# Free-drifting wave buoy

## Who needs it and why
Weather services and offshore operators need wave data where no moored buoy can be kept. They want a small buoy that drifts freely, measures wave height, period and direction, and reports these with its position. Many are never recovered.

## Goals
- Measure waves with periods of 1 to 30 s.
- Report every hour, by satellite offshore and by 4G near the coast.
- Work for six months without a visit, through spells of 20 days of heavy overcast.
- Right itself from any tilt.
- Show lights at night that a recovery boat can see from any side.

## Limits
- **Volume:** 600 a year.
- **Size:** fits a transit crate of 500 x 500 x 500 mm inside.
- **Mass:** 18 kg at most, without a drogue.
- **Supply:** 12.8 V nominal, to suit our charging bench.

## Loads and environment
- Customers tie on their own drogue with an 8 mm line. A snatch pulls straight down with 900 N.
- Sideways knocks of 5 g in handling and breaking seas.
- Salt water, full sun, -10 to 60 °C.
- IP68, with immersion to 5 m.

## Handling
- Stored for six months after charging, then launched without being opened.
- Started at the rail by one gloved hand, without tools.

## Shop and suppliers
We have machining, sheet metal, welding, printing and electronics assembly in house, and regular suppliers for forgings, castings, mouldings, extrusions, formed and blown plastics, rubber, foam, textiles, springs and coatings.

## Design

## What the sea asks

A wave of 1 s is 1.56 m long. A hull 450 mm across spans 29% of that, and leaves room in the crate. Water 5 m deep presses with 1,025 x 9.81 x 5 = 50 kPa.

I assume this daily energy use:

- wave electronics: 0.165 W x 24 h = 4 Wh
- 4G and position: 4 W for 2 min an hour = 3.2 Wh
- satellite bursts: 20 W for 10 s an hour = 1.3 Wh
- lamps: 1 W, flashed a tenth of 12 h = 1.2 Wh

That is about 10 Wh.

## Main choices

| Question | Taken | Alternative | Why it loses |
|---|---|---|---|
| Hull | Round bowl and dome | Disc 450 x 200 | It floats steadily upside down unless its centre of mass lies in the bottom 20 mm |
| Energy | Solar panel and 384 Wh pack | Same cells, no panel | Six months take 1,820 Wh: five packs, 15 kg |
| Air inside | Sealed, with a relief valve | Breathing vent | Waves wet it, and each cool night draws in damp salt air |
| Bolts | Shoulder bolts on rubber washers | Plain M8 at 8 N m | About 5 kN on 159 mm² is 31 MPa; polycarbonate bears 14 for good |
| Ballast | Brass | Cast iron | It would disturb a compass 100 mm above |
| Shells | Injection moulded | Thermoformed | Seal groove, twelve bosses and six posts would have to be machined or bonded on |

## Turning back up

The bowl has an outside radius of 184 mm. At an estimated 15.6 kg the buoy displaces 15.2 litres, and the waterline lies on the flange, 19 above the bowl's centre. The joint stands 24 higher, which leaves about 2.9 kg for steady drogue pull and fouling.

Upside down, the flange lies close to the water and works as an outrigger once the buoy heels. Buoyancy then acts about 102 above the bowl's centre. At worst, with the whole flange counted as waterplane, I/V = 0.00201/0.0152 puts the metacentre 132 nearer the keel, 30 below the centre. The centre of mass must lie lower than that; I ask for 40. Without ballast it sits at about 30. A brass plate of 4.2 kg in the keel brings it to about 60. At 10° of tilt the righting moment, without the flange's help, is 15.6 x 9.81 x 0.06 x sin 10° = 1.6 N m.

## A joint that plastic can hold

Both shells are 4 mm thick. For the dome, 1.21 x 2,300 x (4/182)², cut to a fifth for imperfections, gives a buckling pressure of 0.27 MPa. At 2 mm it would be 0.07, too near the 0.05 of the sea.

A tongue on the dome presses a 5 mm silicone O-ring to 3.6, or 28%. The dome's bosses bottom on the bowl's pillars, so the bolts cannot change that squeeze. Each nut tightens its washer against the bolt's shoulder, and a rubber washer alone loads the plastic: 1.05 kN nominal, 0.7 to 1.5 with scatter and ageing.

Air sealed at 5 °C and heated to 70 °C gains 101 x (343/278 - 1) = 24 kPa. The relief valve opens at 35, and its duckbill cap adds 2, so it acts only if a cell gasses. At 37 kPa the dome lifts with 4.1 kN, or 340 N a bolt, against at least 700. The seal's own push takes part of the rest.

## The drogue on the axis

A stainless eye sits flush in a well under the bowl. The line goes round an 8 mm pin in a blind slot, so tying on opens no path into the hull. The M10 stud passes through floor and ballast, and a disc spring clamps them with 2 kN, more than the 900 N snatch.

- Pin, across the 14 mm slot: 900 x 14/(4 x 50) = 63 MPa in bending.
- Stud, at its 7.7 relief: (2,000 + 900)/46.6 = 62 MPa.
- Well wall, under the ballast's hub: 900/760 = 1.2 MPa.

## Carried by two ropes

Held by its flange, 15.6 kg can slip from wet gloves onto a foot. So there are two handles of 8 mm rope on opposite sides, each a loop that closes round the fingers. Their knots bear on the flange from below, set in neutral silicone so that they neither loosen nor drop, and their holes lie outside the seal. They point at the crate's corners, so the buoy needs no more room.

If one handle alone is jerked with three times the weight, each knot pulls with 3 x 15.6 x 9.81/2 = 230 N, 10 mm from the collar. On a strip of flange 40 wide and 4 thick that is 230 x 10 x 6/(40 x 4²) = 22 MPa in bending; ASA bears about 45 for a moment at room temperature. The hold, and the rope's rub on the dome's rim, are to be pull-tested at 60 °C, where ASA is weaker.

## Battery, boards and sun

The lithium iron phosphate pack, 12.8 V and 30 Ah, lies in foam on the ballast. The tray is its lid. The wave board stands on the axis just above, about 30 from the centre of mass, so tilting adds little false acceleration.

The 220 mm panel is rated at 7 W and gives an estimated 4.4 W when hot. Three hours of full sun bring 13 Wh. The deck is polycarbonate because it may reach 93 °C by estimate. Five lamps sit in a clear arch, above everything on the deck.

A magnet taped to the bowl closes a reed switch and shuts the loads down. Pulling it off starts the buoy.

## Pieces and how they are made

| Piece | Material | Process at 600 a year | What it asks of the shape |
|---|---|---|---|
| Bowl | ASA | Injection moulding, then drilling | Draft along z, cored posts and pillars |
| Dome | Clear PC | Injection moulding | Sprue flat at the crown |
| Deck | PC sheet, 6 mm | Routing | Through holes only |
| Light arch | PC tube, 10 x 1 | Warm bending | One radius |
| Tray | Stainless 316, 2 mm | Laser | Flat, clinch nuts |
| Battery box | Stainless 316, 1.5 mm | Laser and brake | Cross-shaped blank, relieved corners |
| Battery and side pads | Foam | Die cutting | Flat outlines |
| Ballast | Brass CC754S | Sand casting, turning, drilling | Flat side up, machining stock |
| Keel eye | Stainless 316 | Turning, drilling, milling | Round body, straight slot |
| Wave and power boards | FR4 | Etched, soldered, coated | Corner holes for M3 |

Battery, panel, radios, antennas, lamps, valve, rope, seals and fasteners are bought. Nothing is driven, so there are no motors or bearings.

## Leads that let the deck open

Each board lead has a plug that fits no other lead's socket. Leads under the hot deck are held by ten ties through holes, since adhesive clips could let go there. They form two looms, tied down one pillar. The deck tilts up by 45° about that side with everything plugged in. Pack and probe leads pass through 16 mm grommets while the tray is still high.

## Closing and opening

1. Fit inserts, rope handles, valve, test port and leak probe to the bowl.
2. Stand the bowl on the eye; add ballast, disc spring and nut.
3. Screw down the box; add foam and the charged pack.
4. Lower the loaded tray over its key; fix it with the six deck pillars and four screws into the box.
5. Plug in the tilted deck, fit the fuse, test, and screw the deck down.
6. Grease the seal, lower the dome, and tighten the nuts crosswise to 8 N m.
7. Leak-test through the port, plug it, and calibrate the compass.

For service, the port bleeds the hull before the dome comes off. A strap lifts out the pack.

## Check against the brief

- **600 a year:** the processes suit it; not costed.
- **Crate:** met, 450 x 450 x 411 mm with the handles in the corners.
- **18 kg:** met by estimate at 15.6 kg; to be weighed.
- **Periods of 1 to 30 s:** to be tested. Clear of the flange, the waterplane's stiffness is 1,025 x 9.81 x π x 0.19² = 1,140 N/m. With half the buoy's mass again in moving water, heave resonates near 0.9 s, so waves of 1 s need a correction.
- **Self-righting:** expected; to be tested.
- **Hourly reports by satellite and 4G:** both radios are aboard; coverage at sea to be tested.
- **Six months:** to be tested. Sun of 13 Wh against 10 leaves little for charging losses and poor seasons. Before release the sun has to be summed by month for its seas; any shortfall needs a stronger panel.
- **20 days of overcast:** met for one spell on the assumed duty from a full pack, 0.8 x 384/10 = 31 days. It leaves 107 Wh and the sun adds 3 a day, so a second spell within a month needs that panel too.
- **Lights:** clear of everything on the deck; range to be tested.
- **12.8 V:** met.
- **8 mm line:** met; 10 mm is free above the pin.
- **900 N:** met at pin and stud, 63 MPa at most where 316 yields at about 200, and at the well wall, 1.2 against ASA's 45; the shell round the well is to be tested.
- **5 g:** to be tested. If the eye's spigot alone took the 550 N, it would bear on the floor with 550/(15.8 x 4) = 9 MPa.
- **IP68, 5 m:** to be tested; only the dome's buckling is worked out, and the bowl's has yet to be.
- **-10 to 60 °C:** missed in the cold; to be tested in full sun. The pack can't be charged below 0 °C and lives on what it holds: 31 days, not six months. Before release it must be changed for one whose maker allows charging from the 7 W panel at -10 °C, and the charger's cold limit lowered to match; the new pack's size, mass and price have to be asked, and the model still has the old one. On the hottest day the air inside may average 70 °C; the makers of pack and radios must confirm that they bear it.
- **Salt water, full sun:** not shown. 316 can pit in the eye's crevices and under washers; exposure tests must settle whether duplex steel has to replace it. The dome needs a UV-stabilised PC, not yet specified.
- **Storage:** 0.1 mA x 4,380 h = 0.44 Ah of 30; the pack's self-discharge is to be tested.
- **Gloved start:** no tool needed; grip to be tested.

Some weak spots stay open. A steady pull above 2.9 kg brings the joint down to the water; customers have to be asked what their drogues pull. When the valve opens, the seal keeps only about 16% squeeze by estimate; a hot leak test at that pressure must prove it. The shock of being thrown from a high deck isn't worked out; for that the buyer has to name the height. A full charge from the bench needs the hull open; whether that will do is still to be asked.

design.py (build123d, millimetres) builds the pieces and their assembly, and ends with product, the parts list, where each made piece names the folder of its shop programs. Its other words: bodies: what moves as one, the first standing still; joins: how the copies of a body hold; joints: a tree, each at 0 in the pose drawn; rocks: how it rocks; cables: drawn only; order: each copy with the way it comes from, and how far; show: about six seconds of the product at work; spins: how it spins; beside: lies by the product; in_place: wound, tied or threaded where it sits; yearly: how many are made in a year; spec: the ratings, loads, sizes and flows of such a product; balances: it walks, flies, swims or balances. Part 1 of 2:

FILE: design.py
"""Drifting wave monitoring buoy: a red bowl and a clear dome round a solar deck, a tray of electronics, a battery and a keel."""

import math

from build123d import *


# Heights count from the centre of the bowl's sphere; x and y run along the solar panel's edges.
UP = (Align.CENTER, Align.CENTER, Align.MIN)
DOWN = (Align.CENTER, Align.CENTER, Align.MAX)
DECK_TURN = 35

# Hull
HULL_R = 184
WALL = 4
INNER_R = HULL_R - WALL
DRAFT = 1
SLOPE = math.tan(math.radians(DRAFT))
FLANGE_R, FLANGE_LOW, FLANGE_TOP = 225, 13, 21
JOINT_Z = 43
LIP = 3  # both rims are a plate with a turned-down lip
EDGE_R = 2
RIB_TIP = 2.2

# Dome, heights from the joint
RIM_R, RIM_LOW, RIM_TOP = 222, 10, 19
BOSS_TOP = 22
DOME_BLEND = 5
GATE_R = 3.5  # a small flat at the crown, where the sprue is cut off

# Closure: twelve shoulder bolts outside the seal, ISO 7379, 10 x 60 with a thread M8. Each nut is run up to its bolt's shoulder (8 N m),
# so any torque stays in the steel, and a rubber washer alone sets what the plastic bears: 1.05 kN, and 0.7 to 1.5 kN over the mouldings'
# scatter, heat and ageing. That is 9 MPa at most in the dome, and 12 when the relief valve opens, against the 14 that PC bears for good.
BOLTS, BOLT_R, BOLT_START = 12, 205, 10
BOLT_D, BOLT_GRIP, BOLT_HOLE = 10, 60, 11  # the shoulder ends under the red flange
BOLT_HEAD_D, BOLT_HEAD_H, BOLT_KEY = 16, 7, 5
BOLT_THREAD, BOLT_PITCH, BOLT_THREAD_L = 8, 1.25, 13
BOSS_D, BOSS_DROP = 24, 4  # the clear bosses reach down past the collar's edge
PILLAR_TOP = JOINT_Z - BOSS_DROP
BOSS_BORE, PILLAR_BORE, BOSS_FLOOR = 15, 15.5, 4.5  # cored for an even wall, on which the washers' rims stand
WASHER_D, WASHER_BORE, WASHER_T = 18, 10.5, 1.6  # ISO 7092
NUT_WASHER_D, NUT_WASHER_BORE, NUT_WASHER_T = 24, 8.4, 2  # ISO 7093, clamped on the shoulder
CUSHION_D, CUSHION_T, CUSHION_FITTED = 22, 5, 3.8  # the rubber washer, EPDM of 80 Shore A, drawn at its free thickness
HEAD_Z = JOINT_Z + BOSS_TOP + WASHER_T
SHOULDER_Z = HEAD_Z - BOLT_GRIP
CUSHION_SEAT_Z = SHOULDER_Z + CUSHION_FITTED

# Main seal: O-ring 370 x 5 of 50 Shore A, squeezed 28% (22% on the hottest day, 16% when the relief valve opens) by the dome's tongue,
# which covers the cord wherever the bolts' play leaves the dome
SEAL_BORE, SEAL_CORD = 370, 5
SEAL_R = (SEAL_BORE + SEAL_CORD) / 2
GROOVE_W, SEAL_GAP = 6.6, 3.6
TONGUE_W, TONGUE_DROP = 4.4, 3.2
GROOVE_Z = JOINT_Z - TONGUE_DROP - SEAL_GAP
LAND = 3.5
COLLAR_R = SEAL_R + GROOVE_W / 2 + LAND
BRIDGE_Z = GROOVE_Z - LAND

# The hull is sealed and doesn't breathe. Air shut in at 20 C rises by 17 kPa on the hottest day (70 C in the mean), and by 24 if shut in at 5 C.
# The relief valve opens only above that, for a cell that gasses. It vents at its end through a rubber duckbill cap, which hardly holds the gas back;
# the cap is its second seal, and keeps sea and fouling off its seat.
# Beside it, a port with a sealed plug tests the closed hull and bleeds it before opening. Both stand on flats under the flange, at the back
VALVE_KPA, VALVE_ANGLE, TEST_ANGLE, VALVE_DIP, VALVE_FLAT = 35, 30, 80, 8, 28
VALVE_D, VALVE_PITCH, VALVE_HOLE, VALVE_STEM, VALVE_BORE, VALVE_NUT_T = 10, 1, 10.2, 8.5, 5, 3
VALVE_FLATS, VALVE_HEX_H, VALVE_BODY_D, VALVE_H, VALVE_OUTLET_DEEP = 19, 5, 16, 16, 4
VALVE_CAP_L, VALVE_CAP_WALL, VALVE_CAP_GRIP = 10, 1.5, 0.6
BILL_KPA, BILL_L, BILL_ANGLE, BILL_LIP, BILL_BORE = 2, 14, 35, 1, 13
BILL_SLIT = 0.1  # a knife cut, drawn a little open
TEST_PORT_H, TEST_PLUG_D, TEST_PLUG_H, TEST_PLUG_L = 11, 18, 3, 8
VALVE_SEAL_BORE, VALVE_CORD, VALVE_GROOVE_W, VALVE_GLAND = 12, 1.5, 2, 1.15
VALVE_SEAL_R = (VALVE_SEAL_BORE + VALVE_CORD) / 2

# Seat of the stop magnet, a horseshoe on the bowl's back, 9 beside the reed switch's middle so that the field runs along the reed
MAGNET_D, MAGNET_T = 15, 5
MAGNET_ANGLE, MAGNET_DIP, MAGNET_FLAT, MAGNET_RIM, MAGNET_CREST = 147, 12, 20, 2.4, 183

# Two rope handles, each through two holes of the flange astride a bolt, outside the seal. They point at the crate's corners
HANDLE_ANGLES, HANDLE_OUT, HANDLE_BEND = (100, 280), 235, 16
ROPE_D, ROPE_HOLE, KNOT_D, KNOT_L = 8, 9, 20, 16

# Keel: a flush eye for a drogue's line sits in a well of the bowl, where two pegs keep it from turning. Its stud passes through floor
# and ballast; a lock nut on a disc spring clamps the three with 2 kN, whatever the floor's thickness and creep
CENTRE_Z = HULL_R
KEEL_D, KEEL_Z = 56, -156
WELL_R = KEEL_D / 2 + 0.3
FLOOR_Z = KEEL_Z + WALL
KEEL_HOLE = 16
KEEL_SEAL_BORE, KEEL_CORD = 49, 2.5
KEEL_SEAL_R = (KEEL_SEAL_BORE + KEEL_CORD) / 2
KEEL_STEP_D, KEEL_GLAND = KEEL_SEAL_BORE + 0.6, 1.9  # the ring is stretched onto a step of the eye, and so stays put while it goes in
PILOT_D, PILOT_L = KEEL_HOLE - 0.2, WALL + 2.5  # centres floor and ballast, and bottoms on nothing
STUD_D, STUD_PITCH, STUD_END = 10, 1.5, 23.5
RELIEF_D, RELIEF_W = 7.7, 2.5
# The disc lies dry, and is pressed by 57% of its cone: 980 MPa of tension in a strip that bears 1150
KEEL_DISC_D, KEEL_DISC_BORE, KEEL_DISC_T, KEEL_DISC_FREE, KEEL_DISC_FITTED = 28, 10.2, 1.5, 2.2, 1.8
SLOT_L, SLOT_W, SLOT_ROOF, SLOT_CHAMFER = 38, 14, 4, 2
PIN_D, PIN_L, PIN_DROP = 8, 55, 18  # a push fit; the well's wall keeps the pin in
PEG_R, PEG_D, PEG_H = 17, 5.4, 4
PEG_HOLE_D, PEG_HOLE_DEEP = 6, 5

# Ballast: a keel plate that carries the battery and rights the buoy in breaking seas; brass, so that the compass stays true.
# The buoy floats on its red flange, with the joint 24 over the sea and 2.9 kg in hand for a drogue and fouling
BALLAST_R, BALLAST_TOP, BALLAST_RIM, BALLAST_T = 175, -132, 8, 14
HUB_R, SEAT_R, SEAT_STOCK = 55, 32, 2
NUT_WELL_D, NUT_WELL_DEEP = 30, 15
NUT_SEAT_Z = BALLAST_TOP - NUT_WELL_DEEP
BALLAST_PEG_AT, BALLAST_PEG_TOP = (0, 88), -139  # far out, so that it clocks ballast and box within 0.35 degrees
BALLAST_TAP_DEEP, BALLAST_DRILL_DEEP = 9, 10.5

# Battery, box and foam
PACK_L, PACK_W, PACK_H, PACK_EDGE = 168, 135, 73, 2
PAD_L, PAD_W, PAD_HOLE = 110, 90, 12  # under and over the pack; soft closed-cell foam, about 380 N when squeezed
PAD_T, PAD_GAP = 10, 6.75
SIDE_PAD_L, SIDE_PAD_H, SIDE_PAD_Z, SIDE_PAD_OFF = 40, 55, 10, 45  # two a side: wide to take a knock, barely squeezed so that the pack pulls out
SIDE_PAD_T, SIDE_GAP = 5, 4.75
STRAP_W, STRAP_T, STRAP_LOOP = 25, 1, (16, 45)
BOX_T, BOX_BEND, BOX_H, BOX_RELIEF, BOX_CORNER = 1.5, 1.5, 66, 2, 5
BOX_L, BOX_W = PACK_L + 2 * SIDE_GAP, PACK_W + 2 * SIDE_GAP
BOX_TALL, BOX_FLANGE = BOX_T + PACK_H + 2 * PAD_GAP, 18  # the end walls rise to the tray and are screwed to it
FOOT_W, FOOT_TIP = 40, 100  # the floor runs out through each end wall as a foot, so that no screw stands under the pack
BOX_SCREW_AT, TIE_AT = (93, 12), (100, 54)
PACK_Z = BALLAST_TOP + BOX_T + PAD_GAP
PACK_LEAD = (-66, -56)

# Tray, on six posts of the bowl
POSTS, POST_R, POST_D = 6, 164, 9.6
INSERT_D, INSERT_L, INSERT_HOLE = 5, 8, 4.92  # heat-set; its knurl, which melts 0.3 into the post, is left out
HULL_RIB_H = 3
DECK_PILLAR_L, DECK_PILLAR_FLATS, BOARD_PILLAR_L = 80, 7, 12
TRAY_R, TRAY_T, TRAY_TOP = 171, 2, -42
TRAY_Z = TRAY_TOP - TRAY_T
WINDOW_D, WINDOW_R, WINDOW_ANGLES = 44, 140, (36, 130, 324)
KEY_ANGLE, KEY_R, KEY_H, KEY_NOTCH_D = 90, 166, 6, 12  # a rib of the bowl lets the tray in one way only
GROMMET_HOLE, GROMMET_BORE = 20, 16  # the leads' plugs pass through
PROBE_LEAD = (74, -90)
M3_CLEAR, M4_CLEAR, POST_HOLE = 3.4, 4.5, 4.8
TIE_HOLE, TIE_WASHER_D, TIE_WASHER_T = 8, 15, 1.5  # 2 of play, against 1.85 from the ballast's peg, the box's holes and bends, and the posts
M3_CLINCH, M4_CLINCH, CLINCH_SHANK = 4.2, 5.4, 0.9  # holes for self-clinching nuts

# Boards: outline, place on the tray, and sockets as (kind, x, y, turn)
BOARD_T, BOARD_CORNER, BOARD_HOLE, BOARD_INSET = 1.6, 3, 3.2, 5
BOARD_Z = TRAY_TOP + BOARD_PILLAR_L
WAVE_SIZE, WAVE_AT = (80, 60), (0, 0)
POWER_SIZE, POWER_AT = (70, 90), (-108, 0)
WAVE_SOCKETS = {"link": ("Six-pole", -33, 0, 90), "collector": ("Three-pole", 15, 23.5, 0), "modem": ("Five-pole", -12, -23.5, 0),
                "probe": ("Probe", 18, -23.5, 0)}
POWER_SOCKETS = {"battery": ("Three-pole power", -15.5, -37, 0), "panel": ("Two-pole power", -28, -22, 270), "radios": ("Four-pole power", 29, -14, 90),
                 "link": ("Six-pole", 28, 18, 90), "lamps": ("Four-pole", -8, 37, 0), "reed": ("Two-pole", -28, 22, 90)}
# Each lead has a plug that fits its own socket only: latching Molex Micro-Fit 3.0 for panel, pack and radios, JST XH and PH for the rest.
CONNECTORS = {"Two-pole": ("XH", 2), "Three-pole": ("XH", 3), "Four-pole": ("XH", 4), "Five-pole": ("XH", 5), "Six-pole": ("XH", 6), "Probe": ("PH", 2),
              "Two-pole power": ("Micro-Fit", 2), "Three-pole power": ("Micro-Fit", 3), "Four-pole power": ("Micro-Fit", 4)}
# pitch, length beyond the row of pins, width, height, mated height
SERIES = {"XH": (2.5, 4.9, 5.75, 7, 9.8), "PH": (2, 3.9, 4.5, 6, 8), "Micro-Fit": (3, 4.25, 4.4, 9.9, 17.6)}
SOCKET_WALL, SOCKET_FLOOR = 0.8, 2.3
FUSE_AT, FUSE_HOLDER_SIZE = (0.5, -37), (16, 6.7, 8)  # on the power board, next to the pack's socket
FUSE_LEGS, FUSE_LEG_HOLE = (9.92, 3.4), 1.8  # Keystone 3568
FUSE_BLADE, FUSE_PITCH = (2.8, 0.8, 7.5), 8.1  # mini blade fuse, ISO 8820-3
PLUG_GRIP = 0.04

COLLECTOR_SIZE, COLLECTOR_AT = (100, 64, 26), (0, 105)
COLLECTOR_JACKS, COLLECTOR_PORT = (8, 23, 38), -28
MODEM_SIZE, MODEM_AT = (80, 56, 22), (0, -105)
MODEM_JACKS, MODEM_PORT = (-22,), 20
EAR_L, EAR_T, EAR_INSET = 14, 2, 10
JACK_Z, PORT_Z, PORT_OUT = 14, 9, 7
SMA_D, SMA_PITCH, SMA_L, SMA_GRIP, SMA_PLUG_L = 6.35, 0.706, 8, 5, 16  # SMA, 1/4-36
TERMINAL_W, TERMINAL_TONGUE, TERMINAL_L = 15.2, 6, 10  # pluggable terminal, four poles at 3.81
REED_R, REED_ANGLE, REED_SIZE, REED_HOLE_Y = 158, 150, (14, 23, 6), 7
DESICCANT_AT, DESICCANT_SIZE = (100, 0), (50, 70, 14)

# Leak probe: stuck in the bilge beside the keel's well, under the ballast, where 5 mL of water wet it
PROBE_ANGLE, PROBE_DIP, PROBE_SIZE = 285, 77, (10, 14, 3.5)

# Ratchet clips on foam adhesive hold the long leads on tray, radios and box, which stay cool
CLIP_H, CLIP_W = 5.5, 6
LEAD_CLIP_BASE, LEAD_CLIP_BORE, LOOM_CLIP_BASE, LOOM_CLIP_BORE = 13, 3, 19, 6.2
LEAD_D, LOOM_SPREAD, BEND = 2.5, 1.3, 3.5  # a lead, its distance from a loom's middle both ways, and bend radii in diameters

# Under the hot deck nothing sticks: ties through pairs of holes hold its leads, all hidden by the panel. They gather into two laced looms,
# which cross to one pillar and are tied down it. That is the deck's hinge: it tilts up by 45 degrees there with every lead plugged in.
# A loom is free for 140 between ties 103 apart; it carries itself, and even limp it would stay 40 from the wave board
BAND_W, BAND_T, BAND_HOLE, BAND_HEAD = 2.5, 1, 3, (4.5, 3.5, 4.5)
LOOM_D, LOOM_Y, LOOM_BEND, LOOM_TURN = 6.2, 70, 20, (152, 30)
LOOM_TIES = {1: (-85, -20, 35, 88), -1: (-20, 35, 88)}  # along x: the collector's loom and the modem's
LEAD_TIE_X, LEAD_TIE_Y, GPS_JOINS = 88, 100, 60
PILLAR_TIES = (6, -14)

# Deck and what stands on it. The deck is PC, which bears 120 C for good: it reaches 77 under cells at 90 C, and 93 at the worst.
# It sags 0.12, and 0.4 after years of that heat
DECK_R, DECK_T = 178.5, 6
DECK_Z = TRAY_TOP + DECK_PILLAR_L
DECK_TOP = DECK_Z + DECK_T
LOOM_Z = DECK_Z - LOOM_D / 2
LEAD_HOLE = 10  # under the panel and each antenna
NOTCH_D, NOTCH_ANGLE = 22, 210  # a finger lifts the deck here, and the desiccant dries the air under the dome through it
PANEL_AT, PANEL_SIDE, PANEL_T = (-10, 0), 220, 3  # set off to leave room for the GPS antenna
# Five pads of acrylic foam tape for 150 C stand the panel off the deck, and take up the 0.4 that the deck grows against it
PANEL_PAD_SIZE, PANEL_PAD_OFF = (50, 25, 3), (80, 94)
PANEL_Z = DECK_TOP + PANEL_PAD_SIZE[2]
PANEL_LEAD = (-45, -LOOM_Y)
PATCH_AT, PATCH_BASE, PATCH_H, PATCH_PLATE = (2, -143), 55, 16, 2
CERAMIC_SIDE, CERAMIC_T, FEED_PIN_D, FEED_PIN_OFF = 40, 4, 3, 3
GPS_AT, GPS_SIZE = (135, 33), (50, 50, 13)
FLAT_AT, FLAT_SIZE = (-37, 135), (75, 40, 4.5)
ROD_R, ROD_ANGLE, ROD_D, ROD_H = 165, 150, 7, 58
ROD_FOOT_D, ROD_FOOT_H = 15, 6
ROD_HOLE, BULKHEAD_L, BULKHEAD_TAIL, SMA_NUT_T = 6.5, 15, 10, 2  # the rod screws onto an SMA jack that is put in from below
ROD_SEAT = DECK_Z + BULKHEAD_L

# Light arch, over the panel's diagonal: a plain tube through which a ready-made string of lamps is drawn
ARCH_R, ARCH_Z, ARCH_TURN, ARCH_D, ARCH_WALL = 169, 47, -45, 10, 1
ARCH_LEG, ARCH_HOLE = 20, 10.2
LAMPS, LAMP_FIRST, LAMP_STEP = 5, -23, 17
LAMP_ANGLES = [LAMP_FIRST + k * LAMP_STEP for k in range(LAMPS)]
LAMP_D, LAMP_L, CORE_D, TWIST_R = 6, 10, 1.2, 1.6
CAP_L = 8  # the string's end cap, in the far foot


def polar(r, angle):
    return r * math.cos(math.radians(angle)), r * math.sin(math.radians(angle))


def across(radius, z):
    """How far from the axis a sphere lies at height z."""
    return math.sqrt(radius**2 - z**2)


def on_hull(angle, dip, radius):
    """A place at that bearing and so many degrees below the bowl's equator, with +z outward and +x downhill."""
    return Rot(0, 0, angle) * Rot(0, 90 + dip, 0) * Pos(0, 0, radius)


def on_flats(radius):
    """The places of the relief valve and the test port."""
    return [on_hull(angle, VALVE_DIP, radius) for angle in (VALVE_ANGLE, TEST_ANGLE)]


def corners(x, y, centre=(0, 0)):
    return [(centre[0] + i * x, centre[1] + j * y) for i, j in ((1, 1), (-1, 1), (-1, -1), (1, -1))]


def board_holes(size, centre=(0, 0)):
    return corners(size[0] / 2 - BOARD_INSET, size[1] / 2 - BOARD_INSET, centre)


def ear_holes(size, centre=(0, 0)):
    return corners((size[0] + EAR_L) / 2, size[1] / 2 - EAR_INSET, centre)


POST_SPOTS = [polar(POST_R, k * 360 / POSTS) for k in range(POSTS)]
BOLT_SPOTS = [polar(BOLT_R, BOLT_START + k * 360 / BOLTS) for k in range(BOLTS)]
HANDLE_HOLES = [polar(BOLT_R, angle + side * 180 / BOLTS) for angle in HANDLE_ANGLES for side in (1, -1)]
PEGS = [(0, side * PEG_R) for side in (1, -1)]
BOX_SCREWS, TIE_SCREWS = corners(*BOX_SCREW_AT), corners(*TIE_AT)
PAD_HOLES = board_holes(WAVE_SIZE, WAVE_AT)  # the upper pad clears the screws under the wave board; the lower one is the same piece
BOARD_SPOTS = board_holes(WAVE_SIZE, WAVE_AT) + board_holes(POWER_SIZE, POWER_AT)
UNIT_SCREWS = ear_holes(COLLECTOR_SIZE, COLLECTOR_AT) + ear_holes(MODEM_SIZE, MODEM_AT)
REED_PLACE = Location(polar(REED_R, REED_ANGLE), REED_ANGLE + 180)
REED_SCREWS = [tuple((REED_PLACE * Pos(REED_SIZE[0] / 4, side * REED_HOLE_Y)).position)[:2] for side in (1, -1)]
KEY_NOTCH_AT = polar(TRAY_R - 1.5, KEY_ANGLE)
VALVE_OUT, VALVE_IN, MAGNET_OUT = across(HULL_R, VALVE_FLAT / 2), across(INNER_R, VALVE_FLAT / 2), across(HULL_R, MAGNET_FLAT / 2)
GROMMETS = [PACK_LEAD, PROBE_LEAD]
WINDOWS = [polar(WINDOW_R, angle) for angle in WINDOW_ANGLES]
ROD_AT, NOTCH_AT = polar(ROD_R, ROD_ANGLE), polar(DECK_R - 2, NOTCH_ANGLE)
ARCH_FEET = [polar(side * ARCH_R, ARCH_TURN) for side in (-1, 1)]
LEAD_HOLES = [PANEL_LEAD, PATCH_AT, GPS_AT, FLAT_AT]
PANEL_PADS = [PANEL_AT, *corners(*PANEL_PAD_OFF, PANEL_AT)]
DECK_TIES = [*[((x, side * LOOM_Y), 0) for side, xs in LOOM_TIES.items() for x in xs],
             ((LEAD_TIE_X, GPS_AT[1]), 0), ((FLAT_AT[0], LEAD_TIE_Y), 90), ((PATCH_AT[0], -LEAD_TIE_Y), 90)]
BAND_HOLES = [tuple((Location(centre, turn) * Pos(0, side * (LOOM_D + BAND_T) / 2)).position)[:2] for centre, turn in DECK_TIES for side in (1, -1)]


# ---------------------------------------------------------------- made pieces

def hanging_rib(outline):
    """A radial rib with that outline in (r, z), drafted from its lowest edge."""
    low, high = min(z for _, z in outline), max(z for _, z in outline)
    root = RIB_TIP / 2 + (high - low) * SLOPE
    with BuildPart() as rib:
        with BuildSketch(Plane.XZ):
            Polygon(*outline, align=None)
        extrude(amount=WALL, both=True)
        with BuildSketch(Plane.YZ):
            Polygon((-RIB_TIP / 2, low), (RIB_TIP / 2, low), (root, high), (-root, high), align=None)
        extrude(amount=FLANGE_R, mode=Mode.INTERSECT)
    return rib.part


def pillar_block(width, back, root, tip):
    """Round about the bolt and square toward the collar at radius back; drafted from the height root to the height tip."""
    with BuildPart() as pillar:
        with BuildSketch(Plane.XY.offset(root)) as outline:
            with Locations((BOLT_R, 0)):
                Circle(width / 2)
                Rectangle(BOLT_R - back, width, align=(Align.MAX, Align.CENTER))
            fillet(outline.vertices().group_by(Axis.X)[0], 1)
        extrude(amount=tip - root, taper=DRAFT * 0.6)
    return pillar.part


def tray_post():
    """A cored post for the tray, its web to the wall, and the rib that runs from it down to the keel."""
    tall = 50
    with BuildPart() as core:
        with Locations((POST_R, 0, TRAY_Z)):
            Cone(INSERT_HOLE / 2 - 0.2 - tall * SLOPE / 2, INSERT_HOLE / 2 - 0.2, tall, align=DOWN)
            Cylinder(INSERT_HOLE / 2, INSERT_L + 1, align=DOWN)
        Sphere(INNER_R - 0.2, mode=Mode.INTERSECT)
    with BuildPart() as post:
        with BuildSketch(Plane.XY.offset(TRAY_Z - tall)):
            with Locations((POST_R + 8, 0)):
                Rectangle(16, 1.4 + tall * SLOPE)
        extrude(amount=tall - 1, taper=DRAFT / 2)
        with Locations((POST_R, 0, TRAY_Z)):
            Cone(POST_D / 2 + tall * SLOPE / 2, POST_D / 2, tall, align=DOWN)
        Sphere(INNER_R + 1, mode=Mode.INTERSECT)
        with BuildSketch(Plane.XY.rotated((0, 25.5, 0))):
            crest = INNER_R - HULL_RIB_H
            Polygon((crest, -1), (INNER_R + 0.5, -1.5), (INNER_R + 0.5, 1.5), (crest, 1), align=None)
        revolve(axis=Axis.Y, revolution_arc=54.5)
        add(core.part, mode=Mode.SUBTRACT)
    return post.part


def tray_key():
    """The rib that enters the notch in the tray's rim."""
    tall = 40
    with BuildPart() as key:
        with BuildSketch(Plane.XY.offset(TRAY_TOP + KEY_H - tall)):
            with Locations((KEY_R, 0)):
                Rectangle(INNER_R - KEY_R, RIB_TIP + tall * SLOPE, align=(Align.MIN, Align.CENTER))
        extrude(amount=tall, taper=DRAFT * 0.6)
        Sphere(INNER_R + 1, mode=Mode.INTERSECT)
    return key.part


def magnet_pad():
    """A wedge that grows out of the bowl's wall downward, so that the cavity draws off it."""
    half, low = MAGNET_D / 2 + 0.5 + MAGNET_RIM, -HULL_R * math.sin(math.radians(MAGNET_DIP)) - MAGNET_D / 2
    with BuildPart() as pad:
        with BuildSketch(Plane.XY.offset(-5)):
            with Locations((MAGNET_CREST + 0.5, 0)):
                Rectangle(20, 2 * half + 2, align=(Align.MAX, Align.CENTER))
        extrude(amount=low + 5, taper=DRAFT)
        Sphere(INNER_R + 1, mode=Mode.SUBTRACT)
    return pad.part


def magnet_room():
    """Round at the top and flaring downhill, where a finger pulls the magnet out."""
    r = MAGNET_D / 2 + 0.5
    with BuildPart() as room:
        with BuildSketch():
            with BuildLine():
                ThreePointArc((0, r), (-r, 0), (0, -r))
                Polyline((0, -r), (MAGNET_D, -r - 0.5), (MAGNET_D, r + 0.5), (0, r))
            make_face()
        extrude(amount=2 * MAGNET_T, taper=-DRAFT)
    return room.part


def moulded_bowl():
    """The bowl before the holes for valve and test port are drilled."""
    groove_in, groove_out = SEAL_R - GROOVE_W / 2, SEAL_R + GROOVE_W / 2
    plate = FLANGE_TOP - WALL
    lean = (JOINT_Z - GROOVE_Z) * SLOPE
    mouth = WELL_R + (KEEL_Z + HULL_R) * SLOPE
    well_out, well_in = (mouth, -across(HULL_R, mouth)), (mouth + WALL, -across(INNER_R, mouth + WALL))
    with BuildPart() as bowl:
        with BuildSketch(Plane.XZ) as section:
            with BuildLine():
                Polyline(well_in, (WELL_R + WALL, FLOOR_Z), (KEEL_HOLE / 2, FLOOR_Z), (KEEL_HOLE / 2, KEEL_Z), (WELL_R, KEEL_Z), well_out)
                RadiusArc(well_out, (HULL_R, 0), -HULL_R)
                # the collar is a double wall, bridged under the seal's groove
                Polyline((HULL_R, 0), (HULL_R + BRIDGE_Z * SLOPE, BRIDGE_Z), (groove_out, BRIDGE_Z),
                         (groove_out + (BRIDGE_Z - plate) * SLOPE, plate), (FLANGE_R - LIP - 0.2, plate), (FLANGE_R - LIP, FLANGE_LOW),
                         (FLANGE_R, FLANGE_LOW), (FLANGE_R - 0.2, FLANGE_TOP), (COLLAR_R + (JOINT_Z - FLANGE_TOP) * SLOPE, FLANGE_TOP),
                         (COLLAR_R, JOINT_Z), (groove_out + lean, JOINT_Z), (groove_out, GROOVE_Z), (groove_in, GROOVE_Z),
                         (groove_in - lean, JOINT_Z), (INNER_R + JOINT_Z * SLOPE, JOINT_Z), (INNER_R, 0))
                RadiusArc((INNER_R, 0), well_in, INNER_R)
            make_face()
            fillet(section.vertices().filter_by(lambda v: abs(v.Y - FLANGE_TOP) < 0.01), EDGE_R)
            fillet(section.vertices().filter_by(lambda v: abs(v.Y - plate) < 0.01 or abs(v.Y - BRIDGE_Z) < 0.01), 1)
            chamfer(section.vertices().filter_by(lambda v: abs(v.Y - JOINT_Z) < 0.01 and abs(v.X - SEAL_R) < GROOVE_W / 2 + 0.5), 0.6)
            fillet(section.vertices().filter_by(lambda v: WELL_R + WALL - 0.01 < v.X < 2 * WELL_R), 1)
        revolve()
        # hollow bolt pillars run into the collar; under each are the rubber washer's seat and a rib
        with PolarLocations(0, BOLTS, BOLT_START):
            add(pillar_block(BOSS_D + 0.4, groove_out + 1.5, plate + 1, PILLAR_TOP))
            add(pillar_block(BOSS_D - 1, groove_out + 1.2, plate + 1.5, CUSHION_SEAT_Z))
            add(hanging_rib([(BOLT_R, FLANGE_LOW + 0.5), (FLANGE_R - 1, FLANGE_LOW + 0.5), (FLANGE_R - 1, plate + 1), (BOLT_R, plate + 1)]))
            add(pillar_block(PILLAR_BORE + 0.6, COLLAR_R + 0.6, PILLAR_TOP, CUSHION_SEAT_Z + BOSS_FLOOR), mode=Mode.SUBTRACT)
        with Locations(*[(x, y, CUSHION_SEAT_Z) for x, y in BOLT_SPOTS]):
            Cone(BOLT_HOLE / 2, BOLT_HOLE / 2 + 0.1, BOSS_FLOOR, align=UP, mode=Mode.SUBTRACT)
        # the rope handles' holes, widened at the top so that the rope doesn't chafe
        with Locations(*[(x, y, FLANGE_TOP) for x, y in HANDLE_HOLES]):
            Cone(ROPE_HOLE / 2, ROPE_HOLE / 2 + 0.1, WALL, align=DOWN, mode=Mode.SUBTRACT)
            Cone(ROPE_HOLE / 2, ROPE_HOLE / 2 + 1.5, 1.5, align=DOWN, mode=Mode.SUBTRACT)
        # ribs tie the collar's two walls
        with PolarLocations(0, 2 * BOLTS, BOLT_START + 90 / BOLTS):
            add(hanging_rib([(HULL_R - 1, plate + 1.5), (groove_out + 1.5, plate + 1.5), (groove_out + 1.5, BRIDGE_Z + 1), (HULL_R - 1, BRIDGE_Z + 1)]))
        with PolarLocations(0, POSTS):
            add(tray_post())
        with PolarLocations(0, 1, KEY_ANGLE):
            add(tray_key())
        # two pegs keep the keel eye from turning, and one clocks the ballast
        with Locations(*[(x, y, KEEL_Z) for x, y in PEGS]):
            Cone(PEG_D / 2 - 0.1, PEG_D / 2, PEG_H, align=DOWN)
        with Locations((*BALLAST_PEG_AT, BALLAST_PEG_TOP)):
            Cone(PEG_D / 2 + 0.1, PEG_D / 2 - 0.1, across(INNER_R + 2, BALLAST_PEG_AT[1]) + BALLAST_PEG_TOP, align=DOWN)
        # the flats for relief valve and test port, outside and inside, and the magnet's seat
        with Locations(*on_flats(VALVE_OUT)):
            Cylinder(VALVE_FLAT / 2 + 2, WALL / 2, align=UP, mode=Mode.SUBTRACT)
        with Locations(*on_flats(VALVE_IN)):
            Cylinder(VALVE_FLAT / 2 + 2, WALL / 2, align=UP)
        with PolarLocations(0, 1, MAGNET_ANGLE):
            add(magnet_pad())
        with Locations(on_hull(MAGNET_ANGLE, MAGNET_DIP, MAGNET_OUT)):
            add(magnet_room(), mode=Mode.SUBTRACT)
    return bowl.part


def make_bowl():
    with BuildPart() as bowl:
        add(moulded_bowl())
        with Locations(*on_flats(VALVE_IN - 1)):
            Cylinder(VALVE_HOLE / 2, WALL + 2, align=UP, mode=Mode.SUBTRACT)
    return bowl.part


def dome_boss(plate):
    """Shaped like the red pillar that it stands on; its side walls run over the collar's edge into the tongue."""
    with BuildPart() as boss:
        add(pillar_block(BOSS_D + 0.4, SEAL_R, plate + 1, -BOSS_DROP))
        add(pillar_block(BOSS_BORE + 1, SEAL_R - TONGUE_W, -BOSS_DROP, plate), mode=Mode.SUBTRACT)
        with Locations((0, 0, 0.6)):
            Cone(COLLAR_R + 1.4, COLLAR_R + 1.2, 2 * BOSS_DROP, align=DOWN, mode=Mode.SUBTRACT)
    return boss.part


def make_dome():
    plate, crown = RIM_TOP - WALL, across(HULL_R, GATE_R)
    flare, rib_r = (plate + TONGUE_DROP) * SLOPE, BOLT_R + BOSS_D / 2 - 2
    with BuildPart() as dome:
        with BuildSketch(Plane.XZ) as section:
            with BuildLine():
                Line((0, crown), (GATE_R, crown))
                RadiusArc((GATE_R, crown), (across(HULL_R, RIM_TOP), RIM_TOP), HULL_R)
                Polyline((across(HULL_R, RIM_TOP), RIM_TOP), (RIM_R - 0.2, RIM_TOP), (RIM_R, RIM_LOW), (RIM_R - LIP, RIM_LOW),
                         (RIM_R - LIP - 0.2, plate), (SEAL_R + TONGUE_W / 2 + flare, plate), (SEAL_R + TONGUE_W / 2, -TONGUE_DROP),
                         (SEAL_R - TONGUE_W / 2, -TONGUE_DROP), (SEAL_R - TONGUE_W / 2 - flare, plate), (across(INNER_R, plate), plate))
                RadiusArc((across(INNER_R, plate), plate), (0, INNER_R), -INNER_R)
                Line((0, INNER_R), (0, crown))
            make_face()
            fillet(section.vertices().filter_by(lambda v: abs(v.Y - RIM_TOP) < 0.01).sort_by(Axis.X)[0], DOME_BLEND)
            fillet(section.vertices().filter_by(lambda v: abs(v.Y - RIM_TOP) < 0.01).sort_by(Axis.X)[-1], EDGE_R)
            fillet(section.vertices().filter_by(lambda v: abs(v.Y - plate) < 0.01).sort_by(Axis.X)[0], WALL - 0.5)
            fillet(section.vertices().filter_by(lambda v: abs(v.Y - plate) < 0.01 and v.X > SEAL_R - TONGUE_W), 1)
            chamfer(section.vertices().filter_by(lambda v: abs(v.Y + TONGUE_DROP) < 0.01), 0.3)
        revolve()
        # bolt bosses bottom on the bowl's pillars and so fix the seal's squeeze
        with PolarLocations(0, BOLTS, BOLT_START):
            add(dome_boss(plate))
            add(hanging_rib([(rib_r, RIM_LOW + 0.5), (RIM_R - 1, RIM_LOW + 0.5), (RIM_R - 1, plate + 1), (rib_r, plate + 1)]))
        with Locations(*[(x, y, plate + 1) for x, y in BOLT_SPOTS]):
            Cone(BOSS_D / 2 - 1.5, BOSS_D / 2 - 2, BOSS_TOP - plate - 1, align=UP)
        with Locations(*[(x, y, BOSS_TOP - BOSS_FLOOR) for x, y in BOLT_SPOTS]):
            Cone(BOSS_BORE / 2, BOSS_BORE / 2 - 0.1, WALL, align=DOWN, mode=Mode.SUBTRACT)
            Cone(BOLT_HOLE / 2 + 0.1, BOLT_HOLE / 2, BOSS_FLOOR, align=UP, mode=Mode.SUBTRACT)
    return dome.part


def make_deck():
    with BuildPart() as deck:
        with BuildSketch():
            Circle(DECK_R)
        extrude(amount=DECK_T)
        for spots, d in ((POST_SPOTS, M4_CLEAR), (BAND_HOLES, BAND_HOLE), (LEAD_HOLES, LEAD_HOLE), (ARCH_FEET, ARCH_HOLE),
                         ([ROD_AT], ROD_HOLE), ([NOTCH_AT], NOTCH_D)):
            with Locations(*spots):
                Hole(d / 2)
    return deck.part


def make_light_arch():
    with BuildPart() as arch:
        with BuildLine(Plane.XZ) as path:
            Line((-ARCH_R, -ARCH_LEG), (-ARCH_R, 0))
            ThreePointArc((-ARCH_R, 0), (0, ARCH_R), (ARCH_R, 0))
            Line((ARCH_R, 0), (ARCH_R, -ARCH_LEG))
        with BuildSketch(Plane.XY.offset(-ARCH_LEG)):
            with Locations((-ARCH_R, 0)):
                Circle(ARCH_D / 2)
                Circle(ARCH_D / 2 - ARCH_WALL, mode=Mode.SUBTRACT)
        sweep(path=path.line)
    return arch.part


def make_tray():
    with BuildPart() as tray:
        with BuildSketch():
            Circle(TRAY_R)
        extrude(amount=TRAY_T)
        for spots, d in ((POST_SPOTS, POST_HOLE), (BOARD_SPOTS, M3_CLEAR), (GROMMETS, GROMMET_HOLE), (WINDOWS, WINDOW_D),
                         (TIE_SCREWS, TIE_HOLE), (UNIT_SCREWS, M4_CLINCH), (REED_SCREWS, M3_CLINCH), ([KEY_NOTCH_AT], KEY_NOTCH_D)):
            with Locations(*spots):
                Hole(d / 2)
    return tray.part


def make_battery_box():
    inside, outside, tip = BOX_L / 2, BOX_L / 2 + BOX_T, BOX_L / 2 + BOX_T + BOX_FLANGE
    with BuildPart() as box:
        # the side walls
        with BuildSketch(Plane.YZ) as sides:
            Rectangle(BOX_W + 2 * BOX_T, BOX_H, align=(Align.CENTER, Align.MIN))
            fillet(sides.vertices().group_by(Axis.Y)[0], BOX_BEND + BOX_T)
            with Locations((0, BOX_T)):
                RectangleRounded(BOX_W, 2 * BOX_H, BOX_BEND, align=(Align.CENTER, Align.MIN), mode=Mode.SUBTRACT)
        extrude(amount=BOX_L / 2 - BOX_BEND - BOX_RELIEF, both=True)
        fillet(box.edges().group_by(Axis.Z)[-1].filter_by(Axis.Y), BOX_CORNER)
        # the end walls and their flanges, which tie the ballast to the tray and keep the tray from bowing over the foam
        with BuildSketch(Plane.XZ) as ends:
            Polygon((0, 0), (outside, 0), (outside, BOX_TALL - BOX_T), (tip, BOX_TALL - BOX_T), (tip, BOX_TALL), (inside, BOX_TALL),
                    (inside, BOX_T), (0, BOX_T), align=None)
            for x, z, radius in ((outside, 0, BOX_BEND + BOX_T), (inside, BOX_T, BOX_BEND), (outside, BOX_TALL - BOX_T, BOX_BEND), (inside, BOX_TALL, BOX_BEND + BOX_T)):
                fillet(ends.vertices().sort_by_distance((x, z))[0], radius)
            mirror(about=Plane.YZ)
        extrude(amount=BOX_W / 2 - BOX_BEND - BOX_RELIEF, both=True)
        fillet(box.edges().filter_by(Axis.Z).filter_by(lambda e: abs(e.center().X) > tip - 0.01), BOX_CORNER)
        Box(BOX_L - 2 * BOX_BEND, BOX_W - 2 * BOX_BEND, BOX_T, align=UP)
        # a gap in each end wall lets out the foot and the pull strap's loop
        with GridLocations(2 * (inside - BOX_BEND - BOX_RELIEF + BOX_FLANGE), 0, 2, 1):
            Box(2 * BOX_FLANGE, FOOT_W + 2 * BOX_RELIEF, BOX_TALL, align=UP, mode=Mode.SUBTRACT)
        fillet(box.edges().filter_by(Axis.Z).filter_by(lambda e: abs(e.center().X) > tip - 0.01 and abs(e.center().Y) < FOOT_W * 0.6), BOX_CORNER)
        with BuildSketch():
            RectangleRounded(2 * FOOT_TIP, FOOT_W, BOX_CORNER)
        extrude(amount=BOX_T)
        for spots, d in ((BOX_SCREWS, M4_CLEAR), (TIE_SCREWS, M4_CLINCH)):
            with Locations(*spots):
                Hole(d / 2)
    return box.part


def make_battery_pad():
    with BuildPart() as pad:
        with BuildSketch():
            RectangleRounded(PAD_L, PAD_W, BOX_CORNER)
            with Locations(*PAD_HOLES):
                Circle(PAD_HOLE / 2, mode=Mode.SUBTRACT)
        extrude(amount=PAD_T)
    return pad.part


def make_side_pad():
    with BuildPart() as pad:
        with BuildSketch():
            RectangleRounded(SIDE_PAD_L, SIDE_PAD_H, BOX_CORNER)
        extrude(amount=SIDE_PAD_T)
    return pad.part


def ballast_body(top_stock=0, seat_stock=0):
    """A plate whose rim follows the bowl, with a hub that stands on the keel's well; as cast, it has stock on its top and its seat."""
    rim_z, low, top = BALLAST_TOP - BALLAST_RIM, BALLAST_TOP - BALLAST_T, BALLAST_TOP + top_stock
    rim, foot = (across(BALLAST_R, rim_z), rim_z), (across(BALLAST_R, low), low)
    taper = (HUB_R - SEAT_R) / (low - FLOOR_Z)
    with BuildPart() as body:
        with BuildSketch(Plane.XZ) as section:
            with BuildLine():
                Polyline(rim, (rim[0] + (top - rim_z) * 2 * SLOPE, top), (0, top), (0, FLOOR_Z - seat_stock),
                         (SEAT_R - seat_stock * taper, FLOOR_Z - seat_stock), (HUB_R, low), foot)
                RadiusArc(foot, rim, -BALLAST_R)
            make_face()
            fillet(section.vertices().filter_by(lambda v: v.X > SEAT_R + 1 and v.Y < BALLAST_TOP), 3)
        revolve()
    return body.part


def drilled(d, deep):
    """A drilled hole with its point, from z = 0 upward."""
    with BuildPart() as hole:
        Cylinder(d / 2, deep, align=UP)
        with Locations((0, 0, deep)):
            Cone(d / 2, 0, d / 2 / math.tan(math.radians(59)), align=UP)
    return hole.part


def make_ballast():
    with BuildPart() as ballast:
        add(ballast_body())
        with Locations(Plane(origin=(0, 0, FLOOR_Z), z_dir=(0, 0, -1))):
            CounterSinkHole(KEEL_HOLE / 2, KEEL_HOLE / 2 + 0.5, counter_sink_angle=90)
        with Locations((0, 0, BALLAST_TOP)):
            Hole(NUT_WELL_D / 2, NUT_WELL_DEEP)
        with Locations((*BALLAST_PEG_AT, BALLAST_TOP)):
            Hole(PEG_HOLE_D / 2)
        with Locations(*[Location((x, y, BALLAST_TOP), (180, 0, 0)) for x, y in BOX_SCREWS]):
            Cylinder(2, BALLAST_TAP_DEEP, align=UP, mode=Mode.SUBTRACT)
            add(drilled(3.3, BALLAST_DRILL_DEEP), mode=Mode.SUBTRACT)
    return ballast.part


def make_keel_eye():
    """Origin on the face that bears on the well's roof. Its outer face continues the hull's sphere."""
    thread_from, pole = PILOT_L + RELIEF_W, -HULL_R - KEEL_Z
    edge = (KEEL_D / 2, -across(HULL_R, KEEL_D / 2) - KEEL_Z)
    with BuildPart() as eye:
        with BuildSketch(Plane.XZ):
            with BuildLine():
                RadiusArc((0, pole), edge, -HULL_R)
                Polyline(edge, (KEEL_D / 2, -KEEL_GLAND - 0.5), (KEEL_D / 2 - 0.5, -KEEL_GLAND), (KEEL_STEP_D / 2, -KEEL_GLAND),
                         (KEEL_STEP_D / 2, -0.3), (KEEL_STEP_D / 2 - 0.3, 0), (PILOT_D / 2, 0), (PILOT_D / 2, PILOT_L - 0.5),
                         (PILOT_D / 2 - 0.5, PILOT_L), (RELIEF_D / 2, PILOT_L), (RELIEF_D / 2, thread_from), (STUD_D / 2, thread_from),
                         (STUD_D / 2, STUD_END - 1.2), (STUD_D / 2 - 1.2, STUD_END), (0, STUD_END), (0, pole))
            make_face()
        revolve()
        # the slot takes the line, and a key that steadies the eye while its nut is tightened
        with BuildSketch(Plane.XY.offset(-SLOT_ROOF)):
            SlotOverall(SLOT_L, SLOT_W)
        extrude(amount=pole, mode=Mode.SUBTRACT)
        # its mouth is chamfered, so that the line doesn't chafe
        with BuildSketch(Plane.XY.offset(pole + SLOT_CHAMFER)):
            SlotOverall(SLOT_L, SLOT_W)
        extrude(amount=-SLOT_CHAMFER, taper=-45, mode=Mode.SUBTRACT)
        with Locations((0, 0, -PIN_DROP)):
            Cylinder(PIN_D / 2, 2 * KEEL_D, rotation=(90, 0, 0), mode=Mode.SUBTRACT)
        with Locations(*[Location((x, y, 0), (180, 0, 0)) for x, y in PEGS]):
            add(drilled(PEG_HOLE_D, PEG_HOLE_DEEP), mode=Mode.SUBTRACT)
    return eye.part


def bare_board(size):
    with BuildPart() as board:
        with BuildSketch():
            RectangleRounded(*size, BOARD_CORNER)
            with Locations(*board_holes(size)):
                Circle(BOARD_HOLE / 2, mode=Mode.SUBTRACT)
        extrude(amount=BOARD_T)
    return board.part


def make_wave_board():
    return bare_board(WAVE_SIZE)


def make_power_board():
    with BuildPart() as board:
        add(bare_board(POWER_SIZE))
        with Locations(FUSE_AT), GridLocations(*FUSE_LEGS, 2, 2):
            Hole(FUSE_LEG_HOLE / 2)
    return board.part


# ---------------------------------------------------------------- bought pieces

def pan_screw(d, length, head_d, head_h):
    """ISO 7045, with its cross recess."""
    with BuildPart() as screw:
        with BuildSketch(Plane.XZ):
            with BuildLine():
                Polyline((0.3 * head_d, head_h), (0, head_h), (0, -length), (0.4 * d, -length), (d / 2, 0.1 * d - length),
                         (d / 2, 0), (head_d / 2, 0), (head_d / 2, 0.45 * head_h))
                TangentArc((head_d / 2, 0.45 * head_h), (0.3 * head_d, head_h), tangent=(0, 1))
            make_face()
        revolve()
        for plane in (Plane.XZ, Plane.YZ):
            with BuildSketch(plane):
                Polygon((-0.1 * d, 0.3 * head_h), (0.1 * d, 0.3 * head_h), (0.5 * d, head_h), (-0.5 * d, head_h), align=None)
            extrude(amount=0.1 * d, both=True, mode=Mode.SUBTRACT)
    return screw.part


def make_flange_bolt():
    """A shoulder screw with a rounded head and a hexagon socket; the thread's undercut is left out"""
    with BuildPart() as bolt:
        Cylinder(BOLT_HEAD_D / 2, BOLT_HEAD_H, align=UP)
        fillet(bolt.edges().group_by(Axis.Z)[-1], BOLT_HEAD_H / 2)
        Cylinder(BOLT_D / 2, BOLT_GRIP, align=DOWN)
        Cylinder(BOLT_THREAD / 2, BOLT_GRIP + BOLT_THREAD_L, align=DOWN)
        chamfer(bolt.edges().group_by(Axis.Z)[0], 0.8)
        with BuildSketch(Plane.XY.offset(BOLT_HEAD_H)):
            RegularPolygon(BOLT_KEY / 2, 6, major_radius=False)
        extrude(amount=-0.6 * BOLT_HEAD_H, mode=Mode.SUBTRACT)
    return bolt.part


def make_deck_screw():
    return pan_screw(4, 12, 8, 3.1)


def make_screw_m4():
    return pan_screw(4, 8, 8, 3.1)


def make_screw_m3():
    return pan_screw(3, 6, 5.6, 2.4)


def ring(outside, bore, high, align=UP):
    with BuildPart() as part:
        Cylinder(outside / 2, high, align=align)
        Cylinder(bore / 2, high, align=align, mode=Mode.SUBTRACT)
    return part.part


def hexagon(flats, high, bore=0):
    with BuildPart() as part:
        with BuildSketch():
            RegularPolygon(flats / 2, 6, major_radius=False)
            if bore:
                Circle(bore / 2, mode=Mode.SUBTRACT)
        extrude(amount=high)
    return part.part


def block(size, corner, edge=0):
    with BuildPart() as part:
        with BuildSketch():
            RectangleRounded(size[0], size[1], corner)
        extrude(amount=size[2])
        if edge:
            fillet(part.edges().group_by(Axis.Z)[-1], edge)
    return part.part


def make_washer():
    return ring(WASHER_D, WASHER_BORE, WASHER_T)


def make_rubber_washer():
    return ring(CUSHION_D, WASHER_BORE, CUSHION_T)


def make_nut_washer():
    return ring(NUT_WASHER_D, NUT_WASHER_BORE, NUT_WASHER_T)


def make_tie_washer():
    return ring(TIE_WASHER_D, 4.3, TIE_WASHER_T)


def clinch_nut(d, shank_d, body_d, body_h):
    with BuildPart() as nut:
        add(ring(body_d, d, body_h))
        add(ring(shank_d, d, CLINCH_SHANK, DOWN))
    return nut.part


def make_clinch_nut_m4():
    return clinch_nut(4, M4_CLINCH, 7.9, 2)


def make_clinch_nut_m3():
    return clinch_nut(3, M3_CLINCH, 6.3, 1.5)


def lock_nut(d, flats, high, collar):
    """ISO 7040."""
    corner, bevel = flats * 0.585, flats * 0.065
    with BuildPart() as nut:
        add(hexagon(flats, high))
        with BuildSketch(Plane.XZ):
            Polygon((0, 0), (flats / 2, 0), (corner, bevel), (corner, high - bevel), (flats / 2, high), (0, high), align=None)
        revolve(mode=Mode.INTERSECT)
        with Locations((0, 0, high)):
            Cone(flats * 0.47, flats * 0.4, collar, align=UP)
        Hole(d / 2)
    return nut.part


def make_lock_nut():
    return lock_nut(BOLT_THREAD, 13, 6.8, 2.4)


def make_keel_nut():
    return lock_nut(STUD_D, 16, 8.4, 3)


def make_keel_disc_spring():
    """A ring of the fitted height; the cone, all but flat as fitted, is left out"""
    return ring(KEEL_DISC_D, KEEL_DISC_BORE, KEEL_DISC_FITTED)


def seal_groove():
    return ring(2 * VALVE_SEAL_R + VALVE_GROOVE_W, 2 * VALVE_SEAL_R - VALVE_GROOVE_W, VALVE_GLAND)


def bulkhead(high):
    """A hexagon with a groove for its O-ring, on a hollow stem; origin on the face that bears on the hull."""
    with BuildPart() as body:
        add(hexagon(VALVE_FLATS, high))
        Cylinder(VALVE_D / 2, VALVE_STEM, align=DOWN)
        Cylinder(VALVE_BORE / 2, VALVE_STEM, align=DOWN, mode=Mode.SUBTRACT)
        add(seal_groove(), mode=Mode.SUBTRACT)
    return body.part


def make_relief_valve():
    """The poppet is left out"""
    with BuildPart() as valve:
        add(bulkhead(VALVE_HEX_H))
        with Locations((0, 0, VALVE_HEX_H)):
            Cylinder(VALVE_BODY_D / 2, VALVE_H - VALVE_HEX_H, align=UP)
        chamfer(valve.edges().group_by(Axis.Z)[-1], 1)
        with Locations((0, 0, VALVE_H)):
            Hole(VALVE_BORE / 2, VALVE_OUTLET_DEEP)
    return valve.part


def bill(d, tip):
    """A round stub, pinched to that thickness at its end."""
    root = tip / 2 + BILL_L * math.tan(math.radians(BILL_ANGLE))
    with BuildPart() as stub:
        Cylinder(d / 2, BILL_L, align=UP)
        with BuildSketch(Plane.XZ):
            Polygon((-root, 0), (root, 0), (tip / 2, BILL_L), (-tip / 2, BILL_L), align=None)
        extrude(amount=d, both=True, mode=Mode.INTERSECT)
    return stub.part


def make_valve_cap():
    """A duckbill: its sleeve is stretched over the valve's body, and its lips stand free beyond the outlet; origin on the valve's end."""
    outside = VALVE_BODY_D + 2 * VALVE_CAP_WALL
    with BuildPart() as cap:
        add(ring(outside, VALVE_BODY_D - VALVE_CAP_GRIP, VALVE_CAP_L, DOWN))
        add(bill(outside, BILL_SLIT + 2 * BILL_LIP))
        add(bill(BILL_BORE, BILL_SLIT), mode=Mode.SUBTRACT)
    return cap.part


def make_test_port():
    with BuildPart() as port:
        add(bulkhead(TEST_PORT_H))
        with Locations((0, 0, TEST_PORT_H)):
            Hole(VALVE_BORE / 2)
            Hole(VALVE_D / 2, TEST_PLUG_L + 1)
            with Locations((0, 0, -VALVE_GLAND)):
                add(seal_groove(), mode=Mode.SUBTRACT)
    return port.part

def make_test_plug():
    """Origin under its head."""
    with BuildPart() as plug:
        Cylinder(TEST_PLUG_D / 2, TEST_PLUG_H, align=UP)
        Cylinder(VALVE_D / 2, TEST_PLUG_L, align=DOWN)
        chamfer(plug.edges().group_by(Axis.Z)[0] + plug.edges().group_by(Axis.Z)[-1], 0.6)
        with BuildSketch(Plane.XY.offset(TEST_PLUG_H)):
            RegularPolygon(BOLT_KEY / 2, 6, major_radius=False)
        extrude(amount=-BOLT_KEY, mode=Mode.SUBTRACT)
    return plug.part


def make_valve_nut():
    return hexagon(14, VALVE_NUT_T, VALVE_D)


def make_valve_seal():
    with BuildPart() as seal:
        Torus(VALVE_SEAL_R, VALVE_CORD / 2)
    return seal.part


def make_stop_magnet():
    with BuildPart() as magnet:
        Cylinder(MAGNET_D / 2, MAGNET_T, align=UP)
        chamfer(magnet.edges().filter_by(GeomType.CIRCLE), 0.2)
    return magnet.part


def make_rope_handle():
    """Drawn held out level, with its stopper knots as plain stubs; origin on the buoy's axis, level with the flange's underside."""
    (x, y), high, slant = polar(BOLT_R, 180 / BOLTS), WALL + HANDLE_BEND, HANDLE_BEND * math.sqrt(0.5)
    with BuildPart() as handle:
        with BuildLine(Plane.XZ.offset(y)) as leg:
            Line((x, 0), (x, WALL))
            ThreePointArc((x, WALL), (x + HANDLE_BEND - slant, WALL + slant), (x + HANDLE_BEND, high))
            Line((x + HANDLE_BEND, high), (HANDLE_OUT, high))
        with BuildSketch():
            with Locations((x, -y)):
                Circle(ROPE_D / 2)
        sweep(path=leg.line)
        with Locations((x, -y, 0)):
            Cylinder(KNOT_D / 2, KNOT_L, align=DOWN)
        with BuildSketch(Plane.YZ.offset(HANDLE_OUT)):
            with Locations((-y, high)):
                Circle(ROPE_D / 2)
        revolve(axis=Axis((HANDLE_OUT, 0, 0), (0, 0, 1)), revolution_arc=90)
        mirror(about=Plane.XZ)
    return handle.part


def make_main_seal():
    with BuildPart() as seal:
        Torus(SEAL_R, SEAL_CORD / 2)
    return seal.part


def make_keel_seal():
    with BuildPart() as seal:
        Torus(KEEL_SEAL_R, KEEL_CORD / 2)
    return seal.part


def make_eye_pin():
    with BuildPart() as dowel:
        Cylinder(PIN_D / 2, PIN_L, align=UP)
        chamfer(dowel.edges().filter_by(GeomType.CIRCLE), 0.6)
    return dowel.part


def make_post_insert():
    return ring(INSERT_D, 4, INSERT_L, DOWN)


def make_deck_pillar():
    with BuildPart() as pillar:
        add(hexagon(DECK_PILLAR_FLATS, DECK_PILLAR_L))
        Cylinder(2, 9, align=DOWN)
        with Locations((0, 0, DECK_PILLAR_L)):
            Hole(2, 10)
    return pillar.part


def make_board_pillar():
    return hexagon(5, BOARD_PILLAR_L, 3)


def make_grommet():
    with BuildPart() as grommet:
        add(ring(GROMMET_HOLE, GROMMET_BORE, TRAY_T))
        with Locations((0, 0, TRAY_T), (0, 0, -1.5)):
            add(ring(GROMMET_HOLE + 3, GROMMET_BORE, 1.5))
    return grommet.part


def make_battery():
    return block((PACK_L, PACK_W, PACK_H), 6, PACK_EDGE)


def make_pull_strap():
    """Webbing round the pack, with a loop for two fingers hanging at each end; origin under the pack."""
    wide, long = STRAP_LOOP
    with BuildPart() as strap:
        with BuildSketch(Plane.XZ):
            with Locations((0, PACK_H / 2)):
                RectangleRounded(PACK_L + 2 * STRAP_T, PACK_H + 2 * STRAP_T, STRAP_T)
                Rectangle(PACK_L, PACK_H, mode=Mode.SUBTRACT)
            with Locations((0, PACK_H - PACK_EDGE - long / 2)), GridLocations(PACK_L + wide + STRAP_T, 0, 2, 1):
                RectangleRounded(wide, long, wide / 2 - 1)
                RectangleRounded(wide - 2 * STRAP_T, long - 2 * STRAP_T, wide / 2 - 1 - STRAP_T, mode=Mode.SUBTRACT)
        extrude(amount=STRAP_W / 2, both=True)
    return strap.part


def cable_clip(base, bore):
    """An adhesive foot and a ratchet band, drawn shut on leads that run along x."""
    with BuildPart() as clip:
        add(block((base, base, 1.5), 2))
        Box(CLIP_W, bore + 2, CLIP_H, align=UP)
        with Locations(Location((0, 0, CLIP_H), (0, 90, 0))):
            Cylinder(bore / 2 + 1, CLIP_W)
            Cylinder(bore / 2, CLIP_W, mode=Mode.SUBTRACT)
    return clip.part


def make_lead_clip():
    return cable_clip(LEAD_CLIP_BASE, LEAD_CLIP_BORE)


def make_loom_clip():
    return cable_clip(LOOM_CLIP_BASE, LOOM_CLIP_BORE)


def make_deck_tie():
    """Through two holes of the deck and round leads that run along x; origin under the deck. Each is drawn as round a full loom"""
    with BuildPart() as tie:
        with BuildSketch(Plane.YZ):
            for grow, mode in ((BAND_T, Mode.ADD), (0, Mode.SUBTRACT)):
                with Locations((0, -LOOM_D / 2)):
                    Circle(LOOM_D / 2 + grow, mode=mode)
                    Rectangle(LOOM_D + 2 * grow, LOOM_D / 2 + DECK_T + grow, align=(Align.CENTER, Align.MIN), mode=mode)
        extrude(amount=BAND_W / 2, both=True)
        with Locations((0, LOOM_D / 2 + BAND_T / 2, 0)):
            Box(*BAND_HEAD, align=(Align.CENTER, Align.MIN, Align.MAX))
    return tie.part


def make_pillar_tie():
    """Round the pillar's corners and a loom on each of two flats."""
    long, wide = DECK_PILLAR_FLATS + 2 * LOOM_D, DECK_PILLAR_FLATS / math.cos(math.radians(30))
    with BuildPart() as tie:
        with BuildSketch():
            SlotOverall(long + 2 * BAND_T, wide + 2 * BAND_T, rotation=90)
            SlotOverall(long, wide, rotation=90, mode=Mode.SUBTRACT)
        extrude(amount=BAND_W / 2, both=True)
        with Locations(Location((-(wide + BAND_T) / 2, 0, 0), (0, 0, 90))):
            Box(*BAND_HEAD, align=(Align.CENTER, Align.MIN, Align.CENTER))
    return tie.part


def radio_case(size, jacks, port):
    """A flanged case with SMA jacks and a terminal header on its -y face."""
    length, width, _ = size
    with BuildPart() as case:
        add(block(size, 3, 1.5))
        add(block((length + 2 * EAR_L, width - 8, EAR_T), 3))
        with Locations(*ear_holes(size)):
            Hole(M4_CLEAR / 2)
        with BuildSketch(Plane.XZ.offset(width / 2)):
            with Locations(*[(x, JACK_Z) for x in jacks]):
                Circle(SMA_D / 2)
        extrude(amount=SMA_L)
        with BuildSketch(Plane.XZ.offset(width / 2)):
            with Locations((port, PORT_Z)):
                Rectangle(TERMINAL_W + 2, TERMINAL_TONGUE + 2)
                Rectangle(TERMINAL_W, TERMINAL_TONGUE, mode=Mode.SUBTRACT)
        extrude(amount=PORT_OUT)
    return case.part


def make_data_collector():
    return radio_case(COLLECTOR_SIZE, COLLECTOR_JACKS, COLLECTOR_PORT)


def make_satellite_modem():
    return radio_case(MODEM_SIZE, MODEM_JACKS, MODEM_PORT)


def make_sma_plug():
    """Origin on the face that meets the jack's end; the cable leaves along +z."""
    with BuildPart() as plug:
        with Locations((0, 0, -SMA_GRIP)):
            add(hexagon(8, 8))
            Cylinder(2.2, SMA_PLUG_L, align=UP)
        Cylinder(SMA_D / 2, SMA_GRIP, align=DOWN, mode=Mode.SUBTRACT)
    return plug.part


def make_terminal_plug():
    """Origin at the header's mouth; the wires leave along +z."""
    with BuildPart() as plug:
        Box(TERMINAL_W, TERMINAL_TONGUE + PLUG_GRIP, PORT_OUT, align=DOWN)
        with Locations((0, 1.5, 0)):
            Box(TERMINAL_W + 1, 11, TERMINAL_L, align=UP)
        with BuildSketch(Plane.XZ.offset(-7)):
            with Locations((0, TERMINAL_L / 2)), GridLocations(3.81, 0, 4, 1):
                Circle(1.4)
        extrude(amount=1.5, mode=Mode.SUBTRACT)
    return plug.part
